A national emergency-stores agency keeps food and medical goods in deep racking, where pallets stand one behind another. Trucks can't drive in, so staff need a radio-controlled, battery-driven pallet shuttle. It runs along a lane beneath the pallets, raises one clear of the rails, carries it and sets it down. A truck moves the shuttle between lanes.

The agency buys by open tender, 300 a year. Price counts, but so do repair with ordinary tools and standard spares: a middle-priced product. The maker is a machine builder with sheet-metal, welding, machining, electrical and assembly shops. Its suppliers offer castings, forgings, mouldings, extrusions, gears, springs, rubber, heat treatment and coatings.

| Need | Target or limit |
|---|---|
| Pallet | 1200 mm across the lane, 1000 along it; 2,000 kg, centre up to 100 mm off along the lane |
| Speed | 1.5 m/s empty, 1.0 m/s loaded |
| Lifting | within 3 s |
| Stopping from full speed | within 1 m; emergency stop to EN 60204-1 |
| Work per battery | 8 h at 25 pallets an hour, 20 m loaded and 20 m empty each |
| Battery change | no tools; battery at most 30 kg |
| Rails | webs 980 mm apart; guide edges 846 ± 2 apart, reaching 20 below the running surfaces; pallets rest 170 above those surfaces |
| Clearance | 15 mm under stored pallets; 15 mm above the rails when lifted |
| Depth below running surface | at most 50 mm |
| Length, mass | at most 1200 mm, 330 kg |
| Truck forks | up to 140 mm wide, 620 between centres |
| Place | indoors, dusty, 0 to 40 °C; lanes to 40 m |

## Design

**The height between rail and pallet**

The rails settle the height first. Lowered, the shuttle's top may stand 155 mm above the running surface; raised, it must reach 185. A 30 mm stroke would just do, with nothing left for tyres, shafts and beams that give. I take 45 mm, from 149 to 194. The belly hangs 38.5 mm below the running surface, so everything fits in 187.5 mm.

I reckon with 280 kg for the shuttle. Loaded, it weighs 2,280 kg × 9.81 = 22.4 kN, or 5.6 kN a wheel. With the axles 768 mm apart, a pallet 100 mm off centre puts 63% of its weight on one axle, and 6.9 kN on each of its wheels.

**Lifting two tonnes without holding them up**

The pallet needs two long supports that rise together. Hydraulic cylinders would need flow dividers to stay level, and could leak among food. Four screw jacks at 30% efficiency would take 19.6 kN × 15 mm/s / 0.3 = 980 W to lift in 3 s, a whole 1 kW motor. I choose cranks: two cross shafts, 448 mm apart, each with a 22.5 mm crank at both ends. Track rollers on the cranks run in slotted yokes under the deck beams. Half a turn gives the stroke, and at both ends of it the load turns nothing.

Half-way up, the payload asks for 19.6 kN × 22.5 mm = 441 N m. A 48 V, 1,000 W servo gives 3.2 N m at 3,000 rpm. A 100:1 planetary gearbox and a 20:48 spur pair make 240:1, so the motor needs about 2.2 N m after losses. The gearbox sees some 190 N m against its rated 260. Half a turn at 12.5 rpm takes 2.4 s. The motor's 8 N m brake, sized for travel, holds the load anywhere, as that takes 441 / 240 = 1.8 N m. If it drops while a pallet sinks, a rotor of 2 kg cm² takes most of its torque, and the gearbox sees about 235 N m.

A chain turns the front shaft with the rear one. Half-way up, the rollers stand 22.5 mm nearer the front, so a pallet off centre to the rear puts 77% of its weight on the rear shaft, or 7.6 kN a crank. One off centre to the front pulls the chain with at most 5.6 kN. I use a heavy 60H chain, which I reckon bears 6.3 kN without fatigue. The front bearings slide in slots to tighten it, so the cranks stay in step.

The shafts are 42CrMo4, 40 mm thick with 35 mm bearing seats. The roller's load acts 70.5 mm outside the bearing's middle: 7.6 kN × 70.5 mm = 536 N m, or 127 MPa in the 35 mm seat. Quenched and tempered 42CrMo4 yields at about 650, but the seat's shoulder is drawn with a sharp corner: it needs a radius, and a fatigue sum with that notch. The shaft also tilts about 0.3° in its bearings. Deep-groove ball bearings would suffer, so I fit sealed spherical roller bearings that accept 0.5°. Gear teeth would suffer too: 36 mm wide, they would lie 0.1 mm out of line in a case fixed to the frame. The gear unit therefore rides on the rear shaft. An arm of 187 mm takes its torque to the frame through a rubber bush: 700 N m at the current limit is 3.7 kN, and the bush bears 4.

Each deck beam is a 6 mm S355 channel, 96 mm wide and 50 high. With the pallet 100 mm off centre, 61% of a deck's load may stand on an outer pallet board, 226 mm beyond the yoke: 6.0 kN × 226 mm over 7.4 cm³ gives 183 MPa, about half of S355's yield. Two 24.8 mm pins in 25 mm bronze bushes guide each deck. At full lift they still pass through both bushes.

**Travel, grip and stopping**

One driven axle would carry a loaded shuttle. Empty, on dusty rails with a friction of 0.15, it could brake at only 0.7 m/s², and would need 1.5 m from full speed. A chain links both axles, which halves that distance. A second servo of the same type drives them through a 10:1 gearbox and a 16:19 chain. At 3,000 rpm the 115 mm wheels run 1.52 m/s. The axle gets 34 N m, or 590 N at the rail; rolling needs about 22.4 kN × 0.015 = 336 N.

The axles are like the lift shafts. At the bearing, 6.9 kN × 50.5 mm = 348 N m gives 83 MPa, reversed at every turn, so their shoulders need the same. The wheels are turned C45 hubs with 9.5 mm of polyurethane cast round them. Four ball bearings on arms guide the shuttle along the rail edges. The arms' screws stand in slots, so the gauge sets from 836 to 848 mm.

**Frame, battery and ends**

The frame is welded from laser-cut S235: a 4 mm floor, 10 mm lengthwise plates and 8 mm end plates. A cast frame would need large patterns for 300 a year. Bearing seats are milled after welding, because the plates move. The inner plates carry the lift shafts and the side plates the axles, with floor, end plates and webs between them. Under the floor lie 140 mm rubber pads for the forks, with a locating rib inside each.

The motors lie across the two ends, which leaves the middle for the battery on the right and the drives on the left. Sixteen 40 Ah cells store 51.2 V × 40 Ah = 2.05 kWh, of which I use 80%. A pallet takes about 10 kJ to move and lift, or 13 kJ with losses. At 25 an hour that is 90 W; with 60 W for controls, 8 h takes 1.2 kWh. The battery drops on to tapered pins and a blind-mating socket, and no screw holds it.

Process follows shape and number. Cranks and yokes, 1,200 of each a year, are investment cast and then machined where they fit. The fascias keep one section over 627 mm, so they are extruded. The corner caps curve two ways and are milled, as 1,200 a year in two versions don't repay dies. The deck covers are stainless sheet; pallets stand on embossed aluminium treads above them.

Each end has photocells and lasers that are to slow the shuttle to 0.1 m/s before an obstacle, and a bumper with a switch inside. The bumpers and a stop button at each end go to a two-channel safety relay. It lets the drives brake first, and after 1.5 s cuts power and drops the brakes. The decks carry nothing electric, so no cable crosses a moving joint. Motor cables run through ducts in the cross members, and the leads of each end's sensors meet in a junction box there.

**Building and mending it**

The ends' sensors, guide rollers and covers go on to the empty frame. The travel motor follows, then the gear unit, which hangs in place while its shaft is threaded through. Cranks enter through 98 mm windows in the side plates. Axles, wheels, travel chains, drives and controls, decks, top cover and battery come last. For service, ten screws free the top cover, and a wheel comes off outward with a puller. Bearings, chains and motors are standard sizes; the tyred wheels are not, and must be stocked.

**Against the brief**

- Payload: not shown yet. Shafts and beams stay below yield, off-centre pallet included, but their fatigue, welds included, and the tyres' pressure and heat at 6.9 kN are still to be worked out; tyre life is to be tested. The low body leaves little room for a larger wheel, so a failure would call for harder tyres or more wheels.
- Speed: met, 1.52 m/s empty on new tyres, which are due for change at 113.5 mm; 1.0 m/s loaded needs about 340 W at the rail.
- Lifting: met, 2.4 s plus short ramps.
- Stopping: to be tested. I expect 0.6 m loaded and 0.8 m empty, plus reaction. If power fails, the brake must stop the shuttle alone. One of 4 N m would need about 1 m loaded, and reaction time would take it past the limit. So the travel motor has an 8 N m brake and a gearbox that bears 80 N m: 1.65 kN at the rail and 0.34 kN of rolling resistance stop 2,280 kg in 0.6 m, or in 0.7 m without the latter. Servo brakes are mostly made to hold, so it must still be checked that this one takes the 1.1 kJ of such a stop and fits the motor.
- Emergency stop: to be tested to EN 60204-1. With a button at the rear only, staff at the front would depend on the hand set, so each end has its own, on the same relay. The bare aluminium round the buttons must become yellow.
- Work per battery: to be tested; 1.2 kWh needed, 1.6 usable.
- Battery change: no tools; about 25 kg, to be weighed.
- Rails: met; 955 mm wide between the webs, with the guide gauge inside its range.
- Clearance: lowered, met with 21 mm. Raised, 24 mm leaves 9 for tyres, shafts, beams and pallet to give, and how much they do is still to be reckoned.
- Depth: met, 38.5 mm. Length: met, 1070 mm, which is 35 mm beyond the pallet at each end.
- Mass: about 280 kg, to be weighed.
- Forks: met, by pads 140 mm wide at 620.
- Dust, temperature and radio over 40 m: to be tested.
- Price: not costed; due before the tender.

The bumper stands only 8.5 mm proud. From 0.1 m/s a loaded shuttle needs 6 mm after the 1.5 that trip the switch, which leaves relay and drives 10 ms: it must creep slower, or the bumper grow. It can't stop a shuttle at full speed, so safety in the lane rests on the sensors seeing the obstacle first. For people that isn't enough, and their protection is still missed. Before release, either people must be kept out of a lane while the shuttle runs in it, or each end needs a safety laser scanner on the two-channel relay, for which room and price are still to be worked out. The model doesn't have these scanners.

design.py (build123d, millimetres) builds the pieces and their assembly, and ends with product, the parts list, where each made piece names the folder of its shop programs. Its other words: bodies: what moves as one, the first standing still; joins: how the copies of a body hold; joints: a tree, each at 0 in the pose drawn; loops: pins that close a linkage; couples: gears, screws, belts and cables; cables: drawn only; order: each copy with the way it comes from, and how far; show: about six seconds of the product at work; along: threaded on before the wire is fixed; carries: the load of its use; yearly: how many are made in a year; spec: the ratings, loads, sizes and flows of such a product; drives: what moves each axis; tools: tool points with their payload; unit: two parts of one bought reducer or screw; tolerances: datums, sizes and fits that matter, by piece. Part 1 of 5:

FILE: design.py
"""Two-way radio pallet shuttle for 1200 x 1000 pallets, 2000 kg. x runs across the lane, y along it, z up."""

import math
from functools import cache
from typing import NamedTuple

from build123d import *


SIDES = (1, -1)
FROM_BASE = (Align.CENTER, Align.CENTER, Align.MIN)
FROM_TOP = (Align.CENTER, Align.CENTER, Align.MAX)
UP, DOWN = (0, 0, 1), (0, 0, -1)

# Fasteners
PITCH = {3: 0.5, 4: 0.7, 5: 0.8, 6: 1.0, 8: 1.25, 10: 1.5}
TAP_DRILL = {3: 2.5, 4: 3.3, 5: 4.2, 6: 5.0, 8: 6.8, 10: 8.5}
CLEARANCE = {3: 3.4, 4: 4.5, 5: 5.5, 6: 6.6, 8: 9.0, 10: 11.0}
CAP_HEAD = {3: (5.5, 2.5), 4: (7, 3), 5: (8.5, 4), 6: (10, 5), 8: (13, 6)}  # ISO 4762: head, key
BUTTON_HEAD = {3: (5.7, 2), 4: (7.6, 2.5), 5: (9.5, 3), 6: (10.5, 4), 8: (14, 5)}  # ISO 7380: head, key
SUNK_KEY = {3: 2, 4: 2.5, 5: 3, 8: 5, 10: 6}  # ISO 10642
SUNK_HEAD = 2.24  # head diameters of ISO 10642, in thread diameters
CLINCH_HOLE = 5.4  # of an M4 self-clinching nut
HEX_HEAD = {6: (10, 4), 8: (13, 5.3), 10: (16, 6.4)}  # ISO 4017: across flats, height
NUT = {4: (7, 3.2), 6: (10, 5.2), 8: (13, 6.8), 10: (16, 8.4)}  # ISO 4032: across flats, height
WASHER = {6: (6.4, 12, 1.6), 8: (8.4, 16, 1.6), 10: (10.5, 20, 2)}  # ISO 7089: bore, outside, thickness
LARGE_WASHER = {4: (4.3, 12, 1), 8: (8.4, 24, 2)}  # ISO 7093
KEY = {19: (6, 6, 3.5, 2.8), 20: (6, 6, 3.5, 2.8), 25: (8, 7, 4, 3.3), 34: (10, 8, 5, 3.3), 40: (12, 8, 5, 3.3)}  # DIN 6885 by shaft: width, height, depth in shaft, in hub

# Welded frame
BELLY_X, BELLY_Y = 403, 506  # half width and half length
PAD_T, PAD_W, PAD_L, PAD_X, PAD_R = 2, 140, 980, 310, 5
RIB_T, RIB_W, RIB_X = 5, 25, 217  # stands proud of the pad and locates the forks
FLOOR_T = 4
FLOOR_Z = RIB_T + FLOOR_T
PLATE_T, END_T = 10, 8  # lengthwise and crosswise plates
END_Y = BELLY_Y - END_T
FRAME_TOP, SIDE_TOP, END_TOP = 178, 166, 175
INNER_X = 280  # middle of the inner plates, under the cover screws
INNER_FACE = INNER_X - PLATE_T / 2
WING_X, WING_Z, WING_R = 471, 70, 30  # the end plates reach out behind the corner caps
WELL_X, WELL_Y = -10, 185  # middle of the battery well's wall; half length of the well
WEB_Y, WEB_TOP = 333, 120
LUG_W, LUG_L = 30, 28
MOUNT_X, MOUNT_TOP, MOUNT_LOW = -138, 146, 50  # face and heights of the plate that carries the travel gearbox
CRANK_WINDOW, CRANK_COVER, CRANK_COVER_T, CRANK_COVER_SCREWS = 98, (128, 106), 2, 112  # the cranks go in through the side plates
REAR_MEMBER_X = -108  # it ends beside the lift's gear unit
DUCT_END, DUCT_EDGE, DUCT_Z, DUCT_H = -42, 12, 150, 30  # cable way through the cross members
WAY_Y, WAY_Z, WAY_D = 462, 98, 24  # cable way through the inner plates
SIDE_WAY_Z, RAIL_WAY_Z = 80, 116  # through the side plates
CLIPS_X, CLIP_LANES, CLIP_BORE, CLIP_BAND, CLIP_SCREW = -256, {"left rail": -90, "deck down": 80, "deck up": 92}, 4, 1.2, 10  # keep three leads under the chains
LOW_WAY_Z = FLOOR_Z + CLIP_BAND + CLIP_BORE / 2

# Shafts and their bearings
SHAFT_Z, SHAFT_D, JOURNAL_D, WHEEL_BORE = 96, 40, 35, 34  # the bearing passes over the wheel's seat
SEAT_D, WHEEL_SEAT_D, CRANK_SEAT_D = JOURNAL_D + 0.01, WHEEL_BORE + 0.01, JOURNAL_D - 0.02  # k5 under the bearing, k6 under the wheel, g6 under the crank
BEARING_OD, BEARING_W = 72, 28
CARTRIDGE_BORE = 90
CARTRIDGE_BOSS, CARTRIDGE_LIP, RELIEF, RELIEF_W = 84, 58, 0.5, 2
FLOAT, SHIM_BORE = 1, 56  # two shims fix the left bearing of each shaft; the right one has none, and floats by that much each way
CIRCLIP_T, CIRCLIP_GROOVE, CIRCLIP_SLOT = 2.5, 75, 2.65  # DIN 472 72 x 2.5
NOSE_D = 45  # bears on the inner ring only
LIFT_TAKE_UP = 6  # the front lift shaft slides forward as its chain wears, which keeps the four cranks in step


class Cartridge(NamedTuple):
    """A flanged bearing housing. Lengths count from its plate's outer face; its four bolts stand on a square, in slots of that length."""
    flange: float
    flange_t: float
    bolts: float
    slot: float
    play: float
    bearing_in: float

    @property
    def pilot_r(self):
        return (CARTRIDGE_BORE - self.play) / 2

    @property
    def bearing_out(self):
        return self.bearing_in + BEARING_W

    @property
    def ends(self):
        return self.bearing_in - 7.5, self.bearing_out + 4


AXLE_CARTRIDGE, LIFT_CARTRIDGE = Cartridge(124, 10, 75, 0, 0.05, -17), Cartridge(134, 15, 80, LIFT_TAKE_UP, 0.15, -6)


class Chain(NamedTuple):
    """A roller chain to ISO 606 with its sprockets' widths."""
    pitch: float
    roller: float
    inside: float
    pin: float
    pin_length: float
    plate: float
    plate_t: float
    tooth: float
    sprocket_length: float

    def radius(self, teeth):
        return self.pitch / 2 / math.sin(math.pi / teeth)

    def centres(self, links, first, second):
        free = links - (first + second) / 2
        return self.pitch / 4 * (free + math.sqrt(free ** 2 - 2 * ((first - second) / math.pi) ** 2))


CHAIN_08B = Chain(12.7, 8.51, 7.75, 4.45, 17, 11.8, 1.6, 7.2, 28)
CHAIN_60H = Chain(19.05, 11.91, 12.7, 5.96, 29.6, 18.1, 3.2, 11.7, 35)  # bears 6.3 kN for ever; a centred pallet pulls 3.9, one 100 off centre 5.6


class Slide(NamedTuple):
    """An acetal block under the lower run of a chain."""
    length: float
    width: float
    height: float
    nose: float
    screws: float


# Travel
AXLE_TEETH, MOTOR_TEETH, AXLE_LINKS, MOTOR_LINKS = 19, 16, 140, 30
AXLE_Y = CHAIN_08B.centres(AXLE_LINKS, AXLE_TEETH, AXLE_TEETH) / 2
TRAVEL_Y = CHAIN_08B.centres(MOTOR_LINKS, AXLE_TEETH, MOTOR_TEETH) - AXLE_Y
AXLE_CHAIN_X, MOTOR_CHAIN_X, TAKE_UP = -257, -184, 5
JACK_LUG, JACK_GAP, JACK_SCREWS, JACK_SCREW_L = 22, 5, 64, 30  # pairs of screws set the motor chain and the lift chain, and take their pull
SHOE_Y, SHOE_BACK, SHOE_FRONT, SHOE_LOW, SHOE_R, SHOE_T = 314, 25, 60, 70, 20, 20  # two shoes carry the axle chain's upper run over the lift shafts
SHOE_TOP = SHAFT_Z + CHAIN_08B.radius(AXLE_TEETH) - CHAIN_08B.plate / 2
SHOE_POSTS_Z, SHOE_RISE, POST_BORE, POST_PLAY, POST_COLLAR_D = (84, 112), 35, 14, 0.3, 20  # raised in their slots, they take up 16 mm of chain
AXLE_HUB_D, MOTOR_HUB_D, LIFT_HUB_D = 63, 50, 80  # of the sprockets
WHEEL_D, WHEEL_W, WHEEL_X = 115, 48, 426.5  # WHEEL_X: its inner face
HUB_D, HUB_RIM_D, TYRE_LIP = 90, 96, 3
HUB_X = BELLY_X + AXLE_CARTRIDGE.bearing_out
HUB_RECESS_D, HUB_RECESS = 48, 11
HUB_CAP_D, HUB_CAP_T, HUB_CAP_SCREWS = 88, 3, 65
AXLE_END = WHEEL_X + WHEEL_W - HUB_RECESS - 0.5
END_WASHER_D, END_WASHER_T = 46, 8
WHEEL_KEY_X, WHEEL_KEY_L, SPROCKET_KEY_L = 442, 32, 28
AXLE_SLIDE, SLIDE_SEAT = Slide(120, 20, 42, 20, 60), 13  # the seat is what a slide's screws clamp
ROLLER_X, ROLLER_Y, ROLLER_Z = 395, 463, 30  # guide rollers
ROLLER_BORE, ROLLER_D, ROLLER_W = 25, 52, 15  # 6205-2RS
ARM_SCREWS_X, ARM_R, ARM_BASE_T, ARM_LOW, ARM_TOP = (300, 330), 18, 18, -12, 24
SLEEVE_HEAD_D, SLEEVE_HEAD_T = 33, 4
NOTCH_Y, NOTCH_LOW, NOTCH_TOP = 435, 16, 58

# Lift
LIFT_TEETH, LIFT_LINKS, LIFT_CHAIN_X, LIFT_KEY_L = 19, 66, -226, 36
LIFT_Y = CHAIN_60H.centres(LIFT_LINKS, LIFT_TEETH, LIFT_TEETH) / 2
LIFT_SLIDE, TUNNEL_Y, TUNNEL = Slide(280, 25, 20, 12, 240), 86, (24, 8)  # three leads pass under it
THROW = 22.5
CRANK_X = INNER_X + PLATE_T / 2 + LIFT_CARTRIDGE.bearing_out
CRANK_R, CRANK_TIP_R, CRANK_NOSE, CRANK_FACE, CRANK_SOCKET = 30, 16, 6, 42, 28
CRANK_BOSS_D, CRANK_BOSS, CRANK_PIN_D = 30, 2, 19.98
CROSS_PIN_D, CROSS_PIN_AT = 10, 16
LIFT_END = CRANK_X + CRANK_SOCKET - 0.5
TRACK_BORE, TRACK_D, TRACK_W = 20, 47, 25  # NATR20-PP
YOKE_X = CRANK_X + CRANK_FACE + CRANK_BOSS + TRACK_W / 2
YOKE_BACK, YOKE_FRONT, YOKE_LOW, YOKE_T = -68, 12, 38, 25
TRACK_END = -THROW - LIFT_TAKE_UP - 1
YOKE_HEAD_W, YOKE_HEAD_T, YOKE_SLOT = 50, 22, TRACK_D + 0.3
YOKE_SCREWS_X, YOKE_SCREWS_Y = 35, 40
GUIDE_Y, GUIDE_D, GUIDE_LOW, GUIDE_PLAY = 85, 25, 18, 0.2
PIN_SOCKET_D, PIN_SOCKET_L, PIN_SOCKET_BORE, PIN_PRESS = 45, 30, 24, 0.04  # welded under the beam and then bored; it takes the deck's roll and braking
BUSH_OD, BUSH_L, BUSH_FLANGE, BUSH_FLANGE_T = 32, 25, 39, 3.5
HOUSING_W, HOUSING_NOSE, HOUSING_LOW, HOUSING_H = 60, 23, 70, 68
HOUSING_SCREWS_Y, HOUSING_SCREWS_Z, HOUSING_DOWEL = 42, (84, 121), (8, 24)

# The lift's gear unit rides on the rear lift shaft, so that its teeth stay square as the shaft bends; an arm takes its torque to the frame
MODULE, PINION_TEETH, GEAR_TEETH, SHIFT, BACKLASH = 2.5, 20, 48, 0.35, 0.15  # the pinion's teeth are shifted out, the gear's in
CENTRES, PINION_Z = MODULE * (PINION_TEETH + GEAR_TEETH) / 2, 72
MESH_LINE = math.degrees(math.asin((PINION_Z - SHAFT_Z) / CENTRES))
PINION_Y = LIFT_Y + CENTRES * math.cos(math.radians(MESH_LINE))
GEAR_X, GEAR_PLATE_T, GEAR_ROOM, GEAR_CASE_H = -127, 15, 40, 55  # GEAR_X: where plate and case meet
GEAR_ROOM_R, GEAR_CASE_R = (63, 33), (75, 54)  # round gear and pinion
GEAR_SCREW_R, GEAR_SCREW_ANGLES, PINION_SCREW_R, GEAR_DOWEL = 69, (70, 140), 47.5, (6, 16)
DOWEL_DEPTH, DOWEL_SLOT, DOWEL_SLOT_PLAY = GEAR_DOWEL[1] / 2 + 2, 1, 0.04  # the dowel by the pinion locates the case; the other stands in a slot and clocks it
GEAR_BEARING_BORE, GEAR_BEARING_OD, GEAR_BEARING_W, GEAR_LIP, GEAR_FLOAT = 55, 80, 13, 74, 0.2  # 61911-2RS
GEAR_W, GEAR_SHOULDER_D, GEAR_HUB, GEAR_SET_SCREW, GEAR_KEY_L = 36, 60, 66, 60.5, 63
PINION_W, PINION_BOSS_D, PINION_COLLAR_D, PINION_KEY_L = 38, 31, 42, 50
OUTBOARD_OD, OUTBOARD_W = 47, 12  # 6005-2RS
BOX_SCREW_SINK, NIPPLE_AT = (14, 8.5), 25
TORQUE_ARM, TORQUE_EYE_R, TORQUE_MOUNT_TOP, TORQUE_SLOT = 187, 28, 66, 4
TORQUE_BUSH_D, TORQUE_BUSH_L, TORQUE_SLEEVE_D, TORQUE_SLEEVE_OUT = 40, 25, 22, 2
TORQUE_AT = (LIFT_Y + TORQUE_ARM * math.cos(math.radians(MESH_LINE)), SHAFT_Z + TORQUE_ARM * math.sin(math.radians(MESH_LINE)))


class Gearbox(NamedTuple):
    """Outside of a planetary gearbox for a frame 80 servo. Its face has four tapped holes on a square, flange_t deep; flange is 0 if it is round."""
    flange: float
    flange_t: float
    bolts: float
    pilot: float
    body: float
    length: float
    shaft: int
    shoulder: float
    reach: float
    key: float
    key_margin: float


BOX_PILOT_L = 4
TRAVEL_BOX = Gearbox(90, 15, 70.7, 70, 80, 110, 20, 21, 50, 25, 1.5)
LIFT_BOX = Gearbox(0, 16, 70.7, 80, 115, 140, 25, BOX_PILOT_L + 0.5, GEAR_PLATE_T + GEAR_ROOM + OUTBOARD_W - 0.5, PINION_KEY_L, 0.25)
TRAVEL_RATIO, LIFT_RATIO = 10, 100
SERVO, SERVO_L, SERVO_PILOT, SERVO_SHAFT, SERVO_BOLTS, SERVO_FLANGE_T = 80, 185, 70, 19, 63.6, 8

# Decks
DECK_IN, DECK_OUT, DECK_TOP, DECK_L, DECK_T, DECK_R = 315, 476, 183, 992, 3, 38
DECK_LIP_Z, SKIRT_Z, SKIRT_END_Z, ARCH_R = 135, 83, 77, 62
SKIRT_NOTCH_Y, SKIRT_NOTCH_L, SKIRT_NOTCH_H = -30, 30, 5
SKIRT_SLOT, SKIRT_SLOT_Z = (22, 3.5), 88
SKIRT_SCREW_Z, SKIRT_SCREWS_Y, BRACKET_SCREWS_Y = 104, (-312, -156, 0, 156, 312), (458, 484)
BEAM_IN, BEAM_OUT, BEAM_LOW, BEAM_L, BEAM_T = 320, 416, 130, 984, 6
BEAM_TOP = DECK_TOP - DECK_T
RAIL_L, BRACKET_L, RAIL_T = 640, 42, 4
DECK_END_T, DECK_END_GAP, DECK_END_LOW = 3, 1, 100  # shuts the gap that opens at the end of a raised deck
BRACKET_Y = sum(BRACKET_SCREWS_Y) / 2
TREAD_IN, TREAD_OUT, TREAD_L, TREAD_T = 320, 438, 980, 3
TREAD_X = (TREAD_IN + TREAD_OUT) / 2
TREAD_SCREWS = [(x, y) for x in (327.5, 422) for y in (-480, -160, 160, 480)]
TREAD_WELL_D = 17
TREAD_RIB_L, TREAD_RIB_W, TREAD_RIB_H = 29, 3, 1.5
TREAD_ROWS, TREAD_ROW_STEP, TREAD_STEP = 28, 35, 20
DECK_SCREWS = [(YOKE_X + s * YOKE_SCREWS_X / 2, y) for s in SIDES for y in (-LIFT_Y, LIFT_Y - YOKE_SCREWS_Y)]
YOKE_SCREWS = [(YOKE_X + s * YOKE_SCREWS_X / 2, y) for s in SIDES for y in (-LIFT_Y - YOKE_SCREWS_Y, LIFT_Y)]

# Top cover
COVER_X, COVER_T, COVER_LIP = 312, 2, 16
COVER_TOP = FRAME_TOP + COVER_T
COVER_SCREW_Y, WELL_SCREW_Y = 483, 149
COVER_SCREWS = [(x, s * COVER_SCREW_Y) for x in (-INNER_X, 0, INNER_X) for s in SIDES] + [(x, s * WELL_SCREW_Y) for x in (WELL_X, INNER_X) for s in SIDES]
SLOT_X, SLOT_Y, SLOT_L, SLOT_W, SLOT_GLASS_T = 112.5, 487.5, 62, 10, 2

# Ends, in the end plate's own frame: x across, y the height, z out from its face
FACE_LOW, FACE_MID, FACE_R, FACE_BACK = 70, 125, 220, -7.5
FASCIA_X, FASCIA_CROWN, FASCIA_WALL = 313.5, 20.5, 7.5
CAP_IN, CAP_CROWN, CAP_R, CAP_EDGE_R, CAP_WALL = 313.8, 17.5, 35, 5, 4
CAP_HOLLOW, CAP_HOLLOW_X, CAP_HOLLOW_Z = 7, (325, 468), (119, 168)
PANEL_LEAN = 6.4  # of the crowned face where the controls sit
INSET, INSET_T = 3.4, 3  # depth of the recesses, thickness of the plates in them
BUMPER_Z, BUMPER_H, BUMPER_X, BUMPER_SEAT, BUMPER_WALL, BUMPER_PLAY = 105, 16, 460, 13, 2.5, 0.4
BUMPER_SPIGOT = 8
FASCIA_SCREWS_X, CAP_SCREWS_X = (-220, 0, 220), (415, 455)  # from behind, under the cover and the raised decks
BUMPER_LEAD_X, LEAD_WAY_D, LEAD_BUSH_L = 30, 8, 20  # the bush lines end plate and fascia
BUTTONS_X, BUTTON_HOLE, BUTTON_SEAT_D, BUTTON_SEAT = (-276, -236, -196, -156), 19.2, 23, 1.8
BUZZER_X = 156
BARRELS_X = (*BUTTONS_X, BUZZER_X)
SWITCH_PLATE, SWITCH_SCREWS, ROCKER, ROCKER_FLANGE = (92, 41), 72, (35, 18), (46, 25, 1.5)
NUMBER_AT, NUMBER_D, NUMBER_SCREWS = (245.5, -1.5), 52, 42
AERIAL_AT, AERIAL_COVER, AERIAL_SCREWS, AERIAL_WINDOW = (385, -3), (90, 46), 75, (62, 32)
EYES_X, EYE_Z, EYE_WINDOW = (-257, 0, 257), 80.5, (35, 11)
EYE, EYE_SCREWS, EYE_NOSE, EYE_SCREW_AT = (33, 33, 10), 25.4, 15, 12
EYE_BRACKET_DROP, EYE_BRACKET_SCREWS, UP_EYE_Z, UP_EYE_SPACER = 17.5, 18, 160, 5
GAP_EYE_AT, GAP_EYE_WINDOW, GAP_EYE_SCREWS = (-449, 132.5), (35, 17), [(-461, 128.5), (-437, 128.5)]
LASER_X, LASER_Z, LASER_WINDOW = 446, 82, (38, 10)
LASER, LASER_TOP, LASER_BACK, LASER_WAY, LASER_SCREWS = (50, 28, 42), 8, 2, 14, 36  # it stands clear of the end plate
LASER_BRACKET_Y, LASER_BRACKET_W, LASER_BRACKET_SCREWS = 484, 16, (15, 29)  # it is aimed about its lower screw, with the deck raised
WING_WAY, WING_WAY_D = (380, 128), 12
LOWER_X, LOWER_LOW, LOWER_TOP, LOWER_T, LOWER_R = 395, 12, 69.5, 6, 10
OBLONG, STUD_AT = (58, 17.5), (365, 62)
LANE_EYE_X, LANE_EYE_Z, LANE_EYE_HOLE = 240, 38, 20
PORT_AT = (151, 40)
NAME_PLATE, NAME_Z, NAME_T, NAME_SCREWS = (170, 30), 41.5, 3, (155, 15)

# Battery
BATTERY_X, LID, LID_T, LID_SCREWS = 135, (268, 362), 3, (115, 168)
HANDLE_Y, HANDLE, DISH, DISH_DEPTH, HANDLE_STUDS = 113, (112, 68), (90, 46), 12, (100, 56)
CASE, CASE_LOW, CASE_TOP, CASE_T, CASE_FLANGE = (267, 356), 24, 178, 2, 22
CELL, CELL_PITCH, CELLS_IN_ROW, TERMINAL_Y, TERMINAL_H = (27, 148, 129), 28.5, 8, 61, 3
CELL_Y = TERMINAL_Y + CELL_PITCH / 2
BUSBAR_W, BUSBAR_T, INSULATOR = 18, 2, (100, 56, 3)
SEPARATOR_T, LINER = CELL_PITCH - CELL[0], (250, 300, 1.5)  # sheets between and under the cells
STACK_L, STACK_PLATE_T, STACK_PLATE_R = CELLS_IN_ROW * CELL_PITCH + SEPARATOR_T, 8, 5  # each row is pressed between two plates and strapped
STRAP_W, STRAP_T, STRAPS = 16, 0.8, 90
PACKING = (296, 60, 12)  # free; the stacks squeeze it by 27%
CASE_TAB, CASE_END_TOP = 20, 173.5  # plug, fuse and manager lift out between the tabs
WALL_UNIT_X, WALL_UNIT_Z = 62, 125  # fuse and manager are screwed to the two ends
PLUG_AT, PLUG_NOSE, PLUG_REACH, PLUG_PLAY, PLUG_CONTACT, PLUG_SCREWS = (-70, 163), (36, 14), 18, 0.5, (8, 2), 48
SOCKET_SCREWS, SOCKET_FLOAT, SOCKET_SLEEVE = 56, 1.5, (4.3, 6, 4)  # the socket floats on two sleeves
BATTERY_PINS_X, BATTERY_PIN_D, BATTERY_PIN_PLAY = (-24, 112), 12, 0.3  # they centre the battery before it meets the socket, and stop one that is turned round
BATTERY_PIN_FOOT, BATTERY_PIN_L, BATTERY_PIN_TAPER, BATTERY_PIN_TIP = (16, 12), 57, 22, 6
SEAT_PAD, SEAT_PAD_Y = (240, 40), 90
WELL_PAD, WELL_PAD_LEAD, WELL_PAD_Z, WELL_PAD_SCREWS = (60, 100, 5), (4, 20), 70, (20, 60)  # they leave the case 1.5 a side across and 2 along

# Electrics
TRAY_X, TRAY_L, TRAY_T, TRAY_SPACER, GUARD_TOP = (-203, -48), 316, 2, 10, 150
TRAY_TOP = FLOOR_Z + TRAY_SPACER + TRAY_T
TRAY_SCREWS = [(x, s * 144) for x in (-152, -58) for s in SIDES]
DRIVE_X, DRIVE_Y, DRIVE_SCREWS = -178, 78, 140
DIN_X, DIN_Y, DIN_L, DIN_SCREWS = -101, -52, 196, 184
CONTACTOR_Y, FUSE_Y, FOOT_SCREWS = 78, 128, 68
BOARD, BOARD_T, BOARD_Z, BOARD_SCREWS, BOARD_STANDOFF = (160, 90), 1.6, 110, (150, 80), 8
JUNCTION_AT, JUNCTION_SCREWS, JUNCTION_PORT_STEP = (50, -448), 136, 20
RADIO_AT, RADIO_SCREWS = (225, -300), 84
LIMIT_Y, LIMITS_Z, RAIL_EYE_X, RAIL_EYE_Z = 42, (26, 54), 435, 70


class Fold(NamedTuple):
    """A bent section in the XZ plane: corners of its middle line, thickness, inside radii."""
    line: list
    t: float
    radii: tuple


COVER_FOLD = Fold([(s * (COVER_X - COVER_T / 2), z) for s, z in ((-1, COVER_TOP - COVER_LIP), (-1, FRAME_TOP + COVER_T / 2), (1, FRAME_TOP + COVER_T / 2), (1, COVER_TOP - COVER_LIP))], COVER_T, (2, 2))
DECK_FOLD = Fold([(DECK_IN + DECK_T / 2, DECK_LIP_Z), (DECK_IN + DECK_T / 2, DECK_TOP - DECK_T / 2), (DECK_OUT - DECK_T / 2, DECK_TOP - DECK_T / 2), (DECK_OUT - DECK_T / 2, SKIRT_END_Z)], DECK_T, (4, DECK_R - DECK_T))
BEAM_FOLD = Fold([(BEAM_IN + BEAM_T / 2, BEAM_LOW), (BEAM_IN + BEAM_T / 2, BEAM_TOP - BEAM_T / 2), (BEAM_OUT - BEAM_T / 2, BEAM_TOP - BEAM_T / 2), (BEAM_OUT - BEAM_T / 2, BEAM_LOW)], BEAM_T, (10, 10))
RAIL_FOLD = Fold([(BEAM_OUT + RAIL_T / 2, 156), (BEAM_OUT + RAIL_T / 2, 126.5), (DECK_OUT - DECK_T - RAIL_T / 2, 126.5), (DECK_OUT - DECK_T - RAIL_T / 2, 96)], RAIL_T, (4, 4))
CASE_FOLD = Fold([(s * (CASE[0] - CASE_T) / 2, z) for s, z in ((-1, CASE_TOP), (-1, CASE_LOW + CASE_T / 2), (1, CASE_LOW + CASE_T / 2), (1, CASE_TOP))], CASE_T, (2, 2))
CASE_END_FOLD = Fold([(CASE_T / 2, CASE_LOW + CASE_T), (CASE_T / 2, CASE_TOP - CASE_T / 2), (CASE_FLANGE, CASE_TOP - CASE_T / 2)], CASE_T, (2,))
TRAY_FOLD = Fold([(TRAY_X[0] + TRAY_T / 2, GUARD_TOP), (TRAY_X[0] + TRAY_T / 2, TRAY_TOP - TRAY_T / 2), (TRAY_X[1], TRAY_TOP - TRAY_T / 2)], TRAY_T, (2,))
EYE_FOLD = Fold([(1.5, -24.5), (1.5, -1.5), (20, -1.5)], 3, (3,))
LIMIT_FOLD = Fold([(1, LIMITS_Z[1] - FLOOR_Z + 12), (1, 1), (26, 1)], 2, (2,))
RAIL_EYE_FOLD = Fold([(1.5, -29), (1.5, -1.5), (RAIL_EYE_X - BELLY_X + 16.5, -1.5), (RAIL_EYE_X - BELLY_X + 16.5, -16)], 3, (3, 3))  # its lip guards the sensor
LASER_FOLD = Fold([(1.5, LASER_BRACKET_SCREWS[1] + 7), (1.5, 1.5), (LASER_X - BELLY_X + LASER_SCREWS / 2 + 6, 1.5)], 3, (3,))


class Holes(NamedTuple):
    """Like holes, drilled at points along one direction. thread: its major diameter; sink: the countersink's diameter."""
    points: list
    along: tuple
    d: float
    depth: float
    thread: float = 0
    thread_depth: float = 0
    sink: float = 0
    pitch: float = 0
    reamed: bool = False
    stopped: bool = False

    @property
    def blind(self):
        return self.stopped or 0 < self.thread_depth < self.depth


def reamed(d, points, along, through=0, blind=0):
    return Holes(points, along, d, through or blind, reamed=True, stopped=not through)


def tapped(m, points, along, through=0, blind=0):
    return Holes(points, along, TAP_DRILL[m], through or blind + 3 * PITCH[m], m, through or blind)


def sunk(m, points, along, through):
    return Holes(points, along, CLEARANCE[m], through, sink=SUNK_HEAD * m + 0.1)


def grid(centre, across, along, z):
    """The corners of a rectangle at height z; a pair, if one of its sides is 0."""
    return [(centre[0] + u, centre[1] + v, z) for u in sorted({-across / 2, across / 2}) for v in sorted({-along / 2, along / 2})]


def facing(at, way):
    return Location(Plane(origin=at, z_dir=way))


def drill(*groups):
    """Cuts holes into the piece that is being built. Threads are plain, at the major diameter."""
    for holes in groups:
        with Locations(*[facing(p, holes.along) for p in holes.points]):
            Cylinder(holes.d / 2, holes.depth, align=FROM_BASE, mode=Mode.SUBTRACT)
            if holes.thread:
                Cylinder(holes.thread / 2, holes.thread_depth, align=FROM_BASE, mode=Mode.SUBTRACT)
            if holes.sink:
                Cone(holes.sink / 2, 0, holes.sink / 2, align=FROM_BASE, mode=Mode.SUBTRACT)
            if holes.blind:
                with Locations((0, 0, holes.depth)):
                    Cone(holes.d / 2, 0, 0.3 * holes.d, align=FROM_BASE, mode=Mode.SUBTRACT)


def bent(fold, length):
    """A strip of that length along Y, bent to the section."""
    corners = [Vector(x, -length / 2, z) for x, z in fold.line]
    ways = [(b - a).normalized() for a, b in zip(corners, corners[1:])]
    edges, ends = [], []
    for side in SIDES:
        skins = [way.cross(Vector(0, side * fold.t / 2, 0)) for way in ways]
        first = at = corners[0] + skins[0]
        for k, radius in enumerate(fold.radii):
            setback = (radius + fold.t / 2) * math.tan(math.radians(ways[k].get_angle(ways[k + 1])) / 2)
            start, end = corners[k + 1] - ways[k] * setback + skins[k], corners[k + 1] + ways[k + 1] * setback + skins[k + 1]
            edges += [Edge.make_line(at, start), Edge.make_tangent_arc(start, ways[k], end)]
            at = end
        edges.append(Edge.make_line(at, corners[-1] + skins[-1]))
        ends.append((first, corners[-1] + skins[-1]))
    edges += [Edge.make_line(a, b) for a, b in zip(*ends)]
    return Solid.extrude(Face(Wire.combine(edges)[0]), (0, length, 0))


def turned(outline):
    """A solid of revolution about Z from its half section, given as (radius, z)."""
    return Solid.revolve(Face(Wire.make_polygon([(r, 0, z) for r, z in outline])), 360, Axis.Z)


def wrapped(*circles):
    """The outline that runs anticlockwise round circles, given as (x, y, radius); it dips into one of negative radius."""
    lines = []
    for (x0, y0, r0), (x1, y1, r1) in zip(circles, circles[1:] + circles[:1]):
        angle = math.atan2(y1 - y0, x1 - x0) - math.acos((r0 - r1) / math.hypot(x1 - x0, y1 - y0))
        out = Vector(math.cos(angle), math.sin(angle))
        lines.append(Edge.make_line(Vector(x0, y0) + out * r0, Vector(x1, y1) + out * r1))
    return Face(Wire([edge for a, b in zip(lines, lines[1:] + lines[:1]) for edge in (a, Edge.make_tangent_arc(a @ 1, a % 1, b @ 0))]))


def rims(piece, d, z):
    """The circular edges of that diameter at that height."""
    return piece.edges().filter_by(GeomType.CIRCLE).filter_by(lambda e: abs(2 * e.radius - d) < 0.01 and abs(e.arc_center.Z - z) < 0.01)


def cut_keyway(bore, length, turns=(0,)):
    """Cuts DIN 6885 keyways into the hub that is being built."""
    width, _, _, depth = KEY[bore]
    with Locations(*[Rot(0, 0, turn) for turn in turns]):
        Box(bore / 2 + depth, width, 3 * length, align=(Align.MIN, Align.CENTER, Align.CENTER), mode=Mode.SUBTRACT)


def key_place(shaft, z, turn=0):
    """Where a key lies in a shaft along Z: on the floor of its seat, toward +X."""
    return Rot(0, 0, turn) * Location(Plane(origin=(shaft / 2 - KEY[shaft][2], 0, z), x_dir=UP, z_dir=(1, 0, 0)))


def key_seat(shaft, z, length, turn=0):
    with BuildPart() as seat:
        with BuildSketch(Plane(key_place(shaft, z, turn))):
            SlotOverall(length, KEY[shaft][0])
        extrude(amount=KEY[shaft][1])
    return seat.part


def sprocket_middle(chain, x):
    return x + (chain.sprocket_length - chain.tooth) / 2


def panel(crown):
    """The plane that touches a crowned end face where its controls sit."""
    lean = math.radians(PANEL_LEAN)
    return Plane(origin=(0, FACE_MID + FACE_R * math.sin(lean), crown - FACE_R * (1 - math.cos(lean))), x_dir=(1, 0, 0), z_dir=(0, math.sin(lean), math.cos(lean)))


def crown_at(crown, height):
    return crown - FACE_R + math.sqrt(FACE_R ** 2 - (height - FACE_MID) ** 2)


def on_panel(crown, points):
    return [tuple(panel(crown).from_local_coords(p)) for p in points]


INTO_PANEL = tuple(-panel(0).z_dir)
BUTTON_Z = panel(FASCIA_CROWN).origin.Y - 2  # where the buttons' bodies pass the end plate
EYE_SEAT_Z = EYE_Z - EYE[2] / 2
SOCKET_AT = (BATTERY_X + PLUG_AT[0], PLUG_AT[1])
LIMIT_SCREWS = grid((-YOKE_X, LIMIT_Y - 17), 18, 0, FLOOR_Z)
CLIP_SIDES = (-1, -1, 1)
CLIP_SCREWS = [(CLIPS_X, y + s * CLIP_SCREW) for y, s in zip(CLIP_LANES.values(), CLIP_SIDES)]
RAIL_EYE_SCREWS = grid((SKIRT_NOTCH_Y, RAIL_EYE_Z - 22), 18, 0, PLATE_T)
BATTERY_PINS = [(x, PLUG_AT[1]) for x in BATTERY_PINS_X]
HOUSING_SCREWS = [(s * HOUSING_SCREWS_Y / 2, z) for s in SIDES for z in HOUSING_SCREWS_Z]
HOUSING_DOWELS = [(s * HOUSING_SCREWS_Y / 2, sum(HOUSING_SCREWS_Z) / 2) for s in SIDES]
AXLE_KEYS = [(SHAFT_D, sprocket_middle(CHAIN_08B, x), SPROCKET_KEY_L, 0) for x in (MOTOR_CHAIN_X, AXLE_CHAIN_X)] + [(WHEEL_BORE, s * WHEEL_KEY_X, WHEEL_KEY_L, 0) for s in SIDES]
LIFT_KEYS = [(SHAFT_D, sprocket_middle(CHAIN_60H, LIFT_CHAIN_X), LIFT_KEY_L, 0)] + [(SHAFT_D, GEAR_X - GEAR_ROOM / 2, GEAR_KEY_L, turn) for turn in (0, 180)]


# ---- Frame. Lengthwise plates are drawn with X along the lane and Y up; crosswise ones with X across it.

FLOOR_HOLES = [
    tapped(4, [(x, y, FLOOR_T) for x, y in TRAY_SCREWS + CLIP_SCREWS] + grid((AXLE_CHAIN_X, 0), 0, AXLE_SLIDE.screws, FLOOR_T) + grid((LIFT_CHAIN_X, 0), 0, LIFT_SLIDE.screws, FLOOR_T), DOWN, through=FLOOR_T),
    tapped(4, grid(SOCKET_AT, SOCKET_SCREWS, 0, FLOOR_T) + grid(RADIO_AT, RADIO_SCREWS, 0, FLOOR_T) + [(x, y, FLOOR_T) for x, y, _ in LIMIT_SCREWS]
           + [p for s in SIDES for p in grid((s * JUNCTION_AT[0], s * JUNCTION_AT[1]), JUNCTION_SCREWS, 0, FLOOR_T)], DOWN, through=FLOOR_T),
    sunk(5, [(BATTERY_X + x, y, 0) for x, y in BATTERY_PINS], UP, FLOOR_T)]


def make_floor():
    with BuildPart() as floor:
        Box(2 * BELLY_X, 2 * BELLY_Y, FLOOR_T, align=FROM_BASE)
        drill(*FLOOR_HOLES)
    return floor.part


def make_fork_rib():
    with BuildPart() as rib:
        Box(RIB_W, PAD_L, RIB_T, align=FROM_BASE)
    return rib.part


def pad(length, width, thickness):
    with BuildPart() as block:
        with BuildSketch():
            RectangleRounded(length, width, PAD_R)
        extrude(amount=thickness)
    return block.part


def make_fork_pad():
    return pad(PAD_W, PAD_L, PAD_T)


def cartridge_screws(cartridge, centres):
    return [p for centre in centres for p in grid(centre, cartridge.bolts, cartridge.bolts, PLATE_T)]


def well_pad_holes(x, t):
    return tapped(4, [(x, WELL_PAD_Z + z, t) for z in WELL_PAD_SCREWS], DOWN, through=t)


SIDE_BORES = [(s * AXLE_Y, SHAFT_Z) for s in SIDES]
SIDE_WAYS, INNER_WAYS = [(-WAY_Y, SIDE_WAY_Z), (WAY_Y, SIDE_WAY_Z), (SKIRT_NOTCH_Y, RAIL_WAY_Z)], [(s * WAY_Y, WAY_Z) for s in SIDES]
SIDE_HOLES = [
    tapped(8, cartridge_screws(AXLE_CARTRIDGE, SIDE_BORES), DOWN, through=PLATE_T),
    tapped(4, RAIL_EYE_SCREWS + [p for s in SIDES for p in grid((s * LIFT_Y, SHAFT_Z), CRANK_COVER_SCREWS, 0, PLATE_T)]
           + [(s * LASER_BRACKET_Y, LASER_Z + LASER_TOP + z, PLATE_T) for s in SIDES for z in LASER_BRACKET_SCREWS], DOWN, through=PLATE_T),
    Holes([(s * GUIDE_Y + y, z, PLATE_T) for s in SIDES for y, z in HOUSING_SCREWS], DOWN, CLEARANCE[8], PLATE_T),
    reamed(HOUSING_DOWEL[0], [(s * GUIDE_Y + y, z, PLATE_T) for s in SIDES for y, z in HOUSING_DOWELS], DOWN, through=PLATE_T)]


def make_side_plate():
    with BuildPart() as plate:
        with BuildSketch():
            with Locations((0, FLOOR_Z)):
                Rectangle(2 * END_Y, SIDE_TOP - FLOOR_Z, align=(Align.CENTER, Align.MIN))
            with Locations(*[(s * END_Y, (NOTCH_LOW + NOTCH_TOP) / 2) for s in SIDES]):
                RectangleRounded(2 * (END_Y - NOTCH_Y), NOTCH_TOP - NOTCH_LOW, 5, mode=Mode.SUBTRACT)  # guide rollers
            with Locations(*[(s * LIFT_Y, SHAFT_Z) for s in SIDES]):
                RectangleRounded(CRANK_WINDOW, CRANK_WINDOW, 10, mode=Mode.SUBTRACT)
            with Locations(*[(s * END_Y, SIDE_TOP) for s in SIDES]):
                RectangleRounded(20, 2 * (SIDE_TOP - BEAM_LOW), 3, mode=Mode.SUBTRACT)  # the deck's ends
            with Locations(*SIDE_BORES):
                Circle(CARTRIDGE_BORE / 2, mode=Mode.SUBTRACT)
            with Locations(*SIDE_WAYS):
                Circle(WAY_D / 2, mode=Mode.SUBTRACT)
        extrude(amount=PLATE_T)
        drill(*SIDE_HOLES)
    return plate.part


def make_crank_cover():
    with BuildPart() as cover:
        with BuildSketch():
            RectangleRounded(*CRANK_COVER, 6)
            with GridLocations(CRANK_COVER_SCREWS, 0, 2, 1):
                Circle(CLEARANCE[4] / 2, mode=Mode.SUBTRACT)
        extrude(amount=CRANK_COVER_T)
    return cover.part


INNER_BORES = [(LIFT_Y, SHAFT_Z), (-LIFT_Y - LIFT_TAKE_UP / 2, SHAFT_Z)]
INNER_HOLES = [
    tapped(8, cartridge_screws(LIFT_CARTRIDGE, INNER_BORES), DOWN, through=PLATE_T),
    well_pad_holes(0, PLATE_T),
    tapped(5, [(s * COVER_SCREW_Y, FRAME_TOP, PLATE_T / 2) for s in SIDES], (0, -1, 0), through=12),
    tapped(5, [(s * WELL_SCREW_Y, FRAME_TOP, PLATE_T / 2) for s in SIDES], (0, -1, 0), blind=11)]


def make_inner_plate():
    with BuildPart() as plate:
        with BuildSketch():
            with Locations((0, FLOOR_Z)):
                Rectangle(2 * END_Y, FRAME_TOP - FLOOR_Z, align=(Align.CENTER, Align.MIN))
            with Locations(*[(s * END_Y, FRAME_TOP - 12) for s in SIDES]):
                RectangleRounded(110, 38, 6, align=(Align.CENTER, Align.MAX), mode=Mode.SUBTRACT)  # room for the first button
            with Locations(INNER_BORES[0], *SIDE_BORES):
                Circle(CARTRIDGE_BORE / 2, mode=Mode.SUBTRACT)
            with Locations(INNER_BORES[1]):
                SlotCenterToCenter(LIFT_TAKE_UP, CARTRIDGE_BORE, mode=Mode.SUBTRACT)
            with Locations(*[(s * SHOE_Y, (sum(SHOE_POSTS_Z) + SHOE_RISE) / 2) for s in SIDES]):
                RectangleRounded(CLEARANCE[8], SHOE_POSTS_Z[1] - SHOE_POSTS_Z[0] + SHOE_RISE + CLEARANCE[8], 1, mode=Mode.SUBTRACT)  # holds the square necks of the shoes' bolts
            with Locations(*INNER_WAYS):
                Circle(WAY_D / 2, mode=Mode.SUBTRACT)
            with Locations((0, FLOOR_Z)):
                RectangleRounded(200, 24, 8, mode=Mode.SUBTRACT)  # cables of the lift switches and rail sensors
            with Locations(*[(s * 90, SHAFT_Z) for s in SIDES]):
                RectangleRounded(90, 90, 20, mode=Mode.SUBTRACT)
        extrude(amount=PLATE_T)
        drill(*INNER_HOLES)
    return plate.part


EYE_BRACKET_AT = [p for x in EYES_X for p in grid((x, EYE_SEAT_Z - EYE_BRACKET_DROP), EYE_BRACKET_SCREWS, 0, 0)]
END_HOLES = [
    sunk(5, [(x, BUMPER_Z, -END_T) for x in (*FASCIA_SCREWS_X, *[s * x for s in SIDES for x in CAP_SCREWS_X])], UP, END_T),
    tapped(4, grid((0, NAME_Z), *NAME_SCREWS, 0) + EYE_BRACKET_AT, DOWN, through=END_T),
    tapped(3, [p for s in SIDES for p in grid((s * SLOT_X, UP_EYE_Z - EYE_SCREW_AT), EYE_SCREWS, 0, 0)] + [(x, z, 0) for x, z in GAP_EYE_SCREWS], DOWN, through=END_T),
    Holes([(s * LANE_EYE_X, LANE_EYE_Z, 0) for s in SIDES], DOWN, 17, END_T, 18, END_T, pitch=1),  # M18 x 1
    Holes([(s * STUD_AT[0], STUD_AT[1], 0) for s in SIDES], DOWN, 8, END_T),
    Holes([(BUMPER_LEAD_X, BUMPER_Z, 0)], DOWN, LEAD_WAY_D, END_T)]


def make_end_plate():
    with BuildPart() as plate:
        with BuildSketch() as outline:
            with Locations((0, WING_Z)):
                Rectangle(2 * WING_X, END_TOP - WING_Z, align=(Align.CENTER, Align.MIN))
            fillet(outline.vertices().group_by(Axis.Y)[-1], WING_R)
            with Locations((0, FLOOR_Z)):
                Rectangle(2 * BELLY_X, WING_Z - FLOOR_Z, align=(Align.CENTER, Align.MIN))
            with Locations(*[(x, EYE_Z) for x in EYES_X]):
                RectangleRounded(EYE_WINDOW[0], EYE_WINDOW[1] + 1, 1, mode=Mode.SUBTRACT)
            with Locations(*[(x, BUTTON_Z) for x in BARRELS_X]):
                Circle(13, mode=Mode.SUBTRACT)
            with Locations((0, BUTTON_Z)):
                RectangleRounded(42, 26, 4, mode=Mode.SUBTRACT)  # power switch
            with Locations(*[(s * LASER_X, LASER_Z) for s in SIDES]):
                Circle(LASER_WAY / 2, mode=Mode.SUBTRACT)
            with Locations(*[(s * WING_WAY[0], WING_WAY[1]) for s in SIDES]):
                Circle(WING_WAY_D / 2, mode=Mode.SUBTRACT)
            with Locations(PORT_AT):
                Circle(15, mode=Mode.SUBTRACT)
            with Locations(*[(s * x, ROLLER_Z) for s in SIDES for x in ARM_SCREWS_X]):
                SlotCenterToCenter(6, CLEARANCE[8], mode=Mode.SUBTRACT)  # sets the guide gauge
        extrude(amount=-END_T)
        drill(*END_HOLES)
    return plate.part


MEMBER_HOLES = [well_pad_holes(BATTERY_X, END_T)]


def cross_member(start):
    duct = DUCT_END - start - DUCT_EDGE
    with BuildPart() as plate:
        with BuildSketch():
            with Locations((start, FLOOR_Z)):
                Rectangle(INNER_FACE - start, FRAME_TOP - FLOOR_Z, align=(Align.MIN, Align.MIN))
            with Locations((DUCT_END - duct / 2, DUCT_Z)):
                SlotOverall(duct, DUCT_H, mode=Mode.SUBTRACT)
            with Locations((DUCT_END - duct / 2, 70)):
                RectangleRounded(duct, 88, 12, mode=Mode.SUBTRACT)  # cables of the ends
            with Locations(*[(BATTERY_X + s * 86, SHAFT_Z) for s in SIDES]):
                RectangleRounded(68, 88, 12, mode=Mode.SUBTRACT)
            with Locations((INNER_FACE, SHAFT_Z)):
                RectangleRounded(12, 100, 4, mode=Mode.SUBTRACT)  # clears the lift shaft's cartridge
        extrude(amount=END_T)
        drill(*MEMBER_HOLES)
    return plate.part


def make_cross_member():
    return cross_member(MOUNT_X - END_T)


def make_short_member():
    return cross_member(REAR_MEMBER_X)


WELL_HOLES = [
    tapped(5, [(s * WELL_SCREW_Y, FRAME_TOP, PLATE_T / 2) for s in SIDES], (0, -1, 0), blind=11),
    tapped(3, grid((0, BOARD_Z), *BOARD_SCREWS, PLATE_T), DOWN, through=PLATE_T),
    well_pad_holes(0, PLATE_T)]


def make_well_wall():
    with BuildPart() as plate:
        with BuildSketch():
            with Locations((0, FLOOR_Z)):
                Rectangle(2 * WELL_Y, FRAME_TOP - FLOOR_Z, align=(Align.CENTER, Align.MIN))
            with Locations((PLUG_AT[1] - 12, FLOOR_Z)):
                RectangleRounded(52, 56, 8, mode=Mode.SUBTRACT)  # battery cables
            with Locations((SKIRT_NOTCH_Y, FLOOR_Z)):
                RectangleRounded(30, 24, 8, mode=Mode.SUBTRACT)  # cable of the right rail sensor
            with Locations(*[(s * 128, 104) for s in SIDES]):
                RectangleRounded(70, 90, 20, mode=Mode.SUBTRACT)
        extrude(amount=PLATE_T)
        drill(*WELL_HOLES)
    return plate.part


def make_web():
    width = BELLY_X - PLATE_T - INNER_X - PLATE_T / 2
    with BuildPart() as web:
        with BuildSketch():
            Rectangle(width, WEB_TOP - FLOOR_Z)
            Circle(30, mode=Mode.SUBTRACT)
        extrude(amount=END_T / 2, both=True)
    return web.part


LUG_HOLES = [tapped(5, [(0, END_Y - COVER_SCREW_Y, 0)], DOWN, through=END_T)]


def make_cover_lug():
    with BuildPart() as lug:
        with BuildSketch() as outline:
            Rectangle(LUG_W, LUG_L, align=(Align.CENTER, Align.MIN))
            fillet(outline.vertices().group_by(Axis.Y)[-1], 8)
        extrude(amount=-END_T)
        drill(*LUG_HOLES)
    return lug.part


def make_travel_mount():
    """It stands round the front axle; a low leg runs on under the lift shaft to the cross member."""
    start, shoulder, tie = LIFT_Y + LIFT_TAKE_UP + 23, AXLE_Y + 40, WELL_Y + END_T
    with BuildPart() as plate:
        with BuildSketch() as outline:
            Polygon((END_Y, FLOOR_Z), (END_Y, MOUNT_LOW), (shoulder, MOUNT_LOW), (shoulder, MOUNT_TOP), (start, MOUNT_TOP), (start, MOUNT_LOW), (tie, MOUNT_LOW), (tie, FLOOR_Z), align=None)
            fillet(outline.vertices().filter_by(lambda v: tie + 1 < v.X < END_Y - 1), 6)
            with Locations((AXLE_Y, SHAFT_Z)):
                Circle(SHAFT_D / 2 + 4, mode=Mode.SUBTRACT)
            with Locations((-TRAVEL_Y - TAKE_UP / 2, SHAFT_Z)):
                SlotCenterToCenter(TAKE_UP, TRAVEL_BOX.pilot + 0.4, mode=Mode.SUBTRACT)
                with GridLocations(TRAVEL_BOX.bolts, TRAVEL_BOX.bolts, 2, 2):
                    SlotCenterToCenter(TAKE_UP, CLEARANCE[6], mode=Mode.SUBTRACT)
        extrude(amount=END_T)
    return plate.part


JACK_HOLES = [tapped(6, [(JACK_LUG / 2, 0, END_T)], DOWN, through=END_T)]


def make_jack_lug():
    with BuildPart() as lug:
        with BuildSketch() as outline:
            Rectangle(JACK_LUG, JACK_LUG, align=(Align.MIN, Align.CENTER))
            fillet(outline.vertices().group_by(Axis.X)[-1], 6)
        extrude(amount=END_T)
        drill(*JACK_HOLES)
    return lug.part


def make_lift_mount():
    """Anchors the gear unit's arm to floor and end plate; the slot takes up where the welder set it."""
    start, shoulder = TORQUE_AT[0] - 25, TORQUE_AT[0] + 25
    with BuildPart() as plate:
        with BuildSketch() as outline:
            Polygon((END_Y, FLOOR_Z), (END_Y, MOUNT_LOW), (shoulder, MOUNT_LOW), (shoulder, TORQUE_MOUNT_TOP), (start, TORQUE_MOUNT_TOP), (start, FLOOR_Z), align=None)
            fillet(outline.vertices().filter_by(lambda v: v.Y > FLOOR_Z + 1 and v.X < END_Y - 1), 6)
            with Locations(TORQUE_AT):
                SlotCenterToCenter(TORQUE_SLOT, CLEARANCE[10], mode=Mode.SUBTRACT)
        extrude(amount=PLATE_T)
    return plate.part


# ---- Axles and wheels. Round pieces turn about Z.


def cartridge_holes(kind):
    return Holes(grid((0, 0), kind.bolts, kind.bolts, kind.flange_t), DOWN, CLEARANCE[8], kind.flange_t)


def cartridge_slots(kind):
    with BuildSketch() as slots:
        with GridLocations(kind.bolts, kind.bolts, 2, 2):
            SlotCenterToCenter(kind.slot, CLEARANCE[8])
    return slots.sketch


def cartridge_profiles(kind):
    """Half sections of pilot and flange, of the back, and of the seat."""
    (nose, end), boss, seat, floor = kind.ends, CARTRIDGE_BOSS / 2, BEARING_OD / 2, kind.bearing_out + FLOAT
    return ([(kind.pilot_r - 1, nose), (kind.pilot_r, nose + 1), (kind.pilot_r, 0), (kind.flange / 2, 0), (kind.flange / 2, kind.flange_t)],
            [(boss - 1, end), (boss, end - 1), (boss, kind.flange_t)],
            [(seat + 1, nose), (seat, nose + 1), (seat, floor), (CARTRIDGE_LIP / 2, floor), (CARTRIDGE_LIP / 2, end)])


def cartridge(kind):
    pilot, back, seat = cartridge_profiles(kind)
    with BuildPart() as housing:
        add(turned(pilot + back[::-1] + seat[::-1]))
        add(turned([(kind.pilot_r - RELIEF, 0), (kind.pilot_r - RELIEF, -RELIEF_W), (kind.pilot_r + 1, -RELIEF_W), (kind.pilot_r + 1, 0)]), mode=Mode.SUBTRACT)
        with Locations((0, 0, kind.bearing_in - FLOAT)):
            Cylinder(CIRCLIP_GROOVE / 2, CIRCLIP_SLOT, align=FROM_TOP, mode=Mode.SUBTRACT)
        if kind.slot:
            extrude(cartridge_slots(kind), amount=kind.flange_t, mode=Mode.SUBTRACT)
        else:
            drill(cartridge_holes(kind))
    return housing.part


def make_cartridge():
    return cartridge(AXLE_CARTRIDGE)


def make_lift_cartridge():
    return cartridge(LIFT_CARTRIDGE)


def shaft_end(shoulder, end, hub, seat=SEAT_D):
    """Half section of a shaft's end, from its tip inward: hub seat, bearing seat, shoulder."""
    return [(hub / 2 - 1, end), (hub / 2, end - 1), (hub / 2, shoulder + BEARING_W + 1), (seat / 2, shoulder + BEARING_W), (seat / 2, shoulder),
            (SHAFT_D / 2 - 0.5, shoulder), (SHAFT_D / 2, shoulder - 0.5)]

def shaft_blank(shoulder, end, hub):
    half = [(0, end), *shaft_end(shoulder, end, hub)]
    return turned(half + [(r, -z) for r, z in reversed(half)])


AXLE_HOLES = [tapped(10, [(0, 0, s * AXLE_END)], (0, 0, -s), blind=22) for s in SIDES]


def make_axle():
    with BuildPart() as axle:
        add(shaft_blank(HUB_X - BEARING_W, AXLE_END, WHEEL_SEAT_D))
        add([key_seat(*key) for key in AXLE_KEYS], mode=Mode.SUBTRACT)
        drill(*AXLE_HOLES)
    return axle.part


HUB_IN, HUB_OUT = WHEEL_X - HUB_X, WHEEL_X + WHEEL_W - HUB_X
HUB_CAP_AT = [(HUB_CAP_SCREWS / 2 * math.cos(k * math.pi / 2), HUB_CAP_SCREWS / 2 * math.sin(k * math.pi / 2)) for k in range(4)]
HUB_HOLES = [tapped(4, [(x, y, HUB_OUT) for x, y in HUB_CAP_AT], DOWN, blind=9)]
HUB_RIM = [(HUB_D / 2, HUB_IN), (HUB_D / 2, HUB_IN + TYRE_LIP), (HUB_RIM_D / 2, HUB_IN + TYRE_LIP + 3), (HUB_RIM_D / 2, HUB_OUT - TYRE_LIP - 3), (HUB_D / 2, HUB_OUT - TYRE_LIP), (HUB_D / 2, HUB_OUT)]


def make_wheel_hub():
    """Its rim is knurled, blasted and primed for the tyre; the knurl isn't drawn"""
    bore = WHEEL_BORE / 2
    with BuildPart() as hub:
        add(turned([(bore + 1, 0), (NOSE_D / 2, 0), (NOSE_D / 2, HUB_IN), *HUB_RIM, (HUB_RECESS_D / 2, HUB_OUT), (HUB_RECESS_D / 2, HUB_OUT - HUB_RECESS), (bore, HUB_OUT - HUB_RECESS), (bore, 1)]))
        cut_keyway(WHEEL_BORE, HUB_OUT)
        drill(*HUB_HOLES)
    return hub.part


def make_tyre():
    """Polyurethane of 93 Shore A, cast on to its hub and bonded."""
    middle = (HUB_IN + HUB_OUT) / 2
    with BuildPart() as tyre:
        with BuildSketch(Plane.XZ) as section:
            Polygon(*HUB_RIM[::-1], (WHEEL_D / 2 - 0.4, HUB_IN), (WHEEL_D / 2, middle), (WHEEL_D / 2 - 0.4, HUB_OUT), align=None)  # crowned, which gives the draft
            fillet(section.vertices().filter_by(lambda v: v.X > HUB_RIM_D / 2 and abs(v.Y - middle) > 1), 2.5)
        revolve(axis=Axis.Z)
    return tyre.part


HUB_CAP_HOLES = [sunk(4, [(x, y, HUB_CAP_T) for x, y in HUB_CAP_AT], DOWN, HUB_CAP_T)]


def make_hub_cap():
    with BuildPart() as cap:
        Cylinder(HUB_CAP_D / 2, HUB_CAP_T, align=FROM_BASE)
        drill(*HUB_CAP_HOLES)
    return cap.part


END_WASHER_HOLES = [sunk(10, [(0, 0, END_WASHER_T)], DOWN, END_WASHER_T)]


def make_end_washer():
    with BuildPart() as washer:
        Cylinder(END_WASHER_D / 2, END_WASHER_T, align=FROM_BASE)
        drill(*END_WASHER_HOLES)
    return washer.part


def slide_holes(kind):
    return [Holes(grid((0, kind.height), kind.screws, 0, 0), (0, -1, 0), d, depth) for d, depth in ((CLEARANCE[4], kind.height), (8, kind.height - SLIDE_SEAT))]


def slide(kind, tunnels=()):
    with BuildPart() as block:
        with BuildSketch() as outline:
            Rectangle(kind.length, kind.height, align=(Align.CENTER, Align.MIN))
            fillet(outline.vertices().group_by(Axis.Y)[-1], kind.nose)
            for y in tunnels:
                with Locations((y, 0)):
                    RectangleRounded(TUNNEL[0], 2 * TUNNEL[1], 3, mode=Mode.SUBTRACT)
        extrude(amount=kind.width / 2, both=True)
        drill(*slide_holes(kind))
    return block.part


def make_chain_slide():
    return slide(AXLE_SLIDE)


def make_lift_slide():
    return slide(LIFT_SLIDE, (-TUNNEL_Y, TUNNEL_Y))


SHOE_HOLES = [Holes([(0, z, SHOE_T / 2) for z in SHOE_POSTS_Z], DOWN, POST_BORE, SHOE_T)]


def make_chain_shoe():
    """X runs from its posts toward the lift shaft."""
    with BuildPart() as shoe:
        with BuildSketch() as outline:
            with Locations((-SHOE_BACK, SHOE_LOW)):
                Rectangle(SHOE_BACK + SHOE_FRONT, SHOE_TOP - SHOE_LOW, align=(Align.MIN, Align.MIN))
            fillet(outline.vertices(), SHOE_R)
        extrude(amount=SHOE_T / 2, both=True)
        drill(*SHOE_HOLES)
    return shoe.part


POST_COLLAR = INNER_FACE + AXLE_CHAIN_X - SHOE_T / 2
POST_D, POST_L = POST_BORE - POST_PLAY, POST_COLLAR + SHOE_T
POST = [(POST_D / 2 - 0.5, POST_L), (POST_D / 2, POST_L - 0.5), (POST_D / 2, POST_COLLAR), (POST_COLLAR_D / 2, POST_COLLAR), (POST_COLLAR_D / 2, 0)]


def make_shoe_post():
    """Its bolt clamps it to the inner plate, steel on steel."""
    with BuildPart() as post:
        add(turned([(0, 0), *POST[::-1], (0, POST_L)]))
        Cylinder(CLEARANCE[8] / 2, POST_L, align=FROM_BASE, mode=Mode.SUBTRACT)
    return post.part


ARM_BACK = ROLLER_Y - END_Y
ARM_BASE = (ARM_SCREWS_X[0] - 10 - ROLLER_X, ARM_SCREWS_X[1] + 12 - ROLLER_X)
ARM_UNDER = ROLLER_W / 2 + 1


def arm_holes(side):
    return [tapped(8, [(side * (x - ROLLER_X), ARM_BACK, 0) for x in ARM_SCREWS_X], (0, 1, 0), through=ARM_BASE_T),
            tapped(10, [(0, 0, ARM_TOP)], DOWN, through=ARM_TOP - ROLLER_W / 2)]


def make_roller_arm(side):
    """About the roller's axis; side 1 stands at the near right and far left corners."""
    slant = math.atan2(ARM_BACK, ARM_BASE[1]) + math.acos(ARM_R / math.hypot(ARM_BACK, ARM_BASE[1]))
    touch = (side * ARM_R * math.cos(slant), ARM_R * math.sin(slant))
    with BuildPart() as arm:
        with BuildSketch(Plane.XY.offset(ARM_UNDER)):
            with BuildLine():
                Polyline((0, ARM_R), (side * ARM_BASE[1], ARM_R), (side * ARM_BASE[0], ARM_BACK + ARM_BASE_T), (side * ARM_BASE[0], ARM_BACK), (side * ARM_BASE[1], ARM_BACK), touch)
                ThreePointArc(touch, (side * ARM_R, 0), (0, ARM_R))
            make_face()
        extrude(amount=ARM_TOP - ARM_UNDER, dir=UP)
        with Locations((side * sum(ARM_BASE) / 2, ARM_BACK + ARM_BASE_T / 2, ARM_LOW)):
            Box(ARM_BASE[1] - ARM_BASE[0], ARM_BASE_T, ARM_UNDER - ARM_LOW, align=FROM_BASE)
        with Locations((0, 0, ARM_UNDER)):
            Cylinder(SLEEVE_HEAD_D / 2, ARM_UNDER - ROLLER_W / 2, align=FROM_TOP)  # bears on the inner ring only
        drill(*arm_holes(side))
    return arm.part


def make_roller_arm_right():
    return make_roller_arm(1)


def make_roller_arm_left():
    return make_roller_arm(-1)


SLEEVE_D, SLEEVE_L = ROLLER_BORE - 0.02, ROLLER_W - 0.3
SLEEVE_HOLES = [sunk(10, [(0, 0, -SLEEVE_HEAD_T)], UP, SLEEVE_HEAD_T + SLEEVE_L)]


def make_roller_sleeve():
    with BuildPart() as sleeve:
        Cylinder(SLEEVE_D / 2, SLEEVE_L, align=FROM_BASE)
        chamfer(sleeve.edges().sort_by(Axis.Z)[-1], 0.5)
        Cylinder(SLEEVE_HEAD_D / 2, SLEEVE_HEAD_T, align=FROM_TOP)
        drill(*SLEEVE_HOLES)
    return sleeve.part


# ---- Lift

LIFT_SHAFT_HOLES = [Holes([(JOURNAL_D / 2, 0, s * (CRANK_X + CROSS_PIN_AT)) for s in SIDES], (-1, 0, 0), CROSS_PIN_D, JOURNAL_D)]
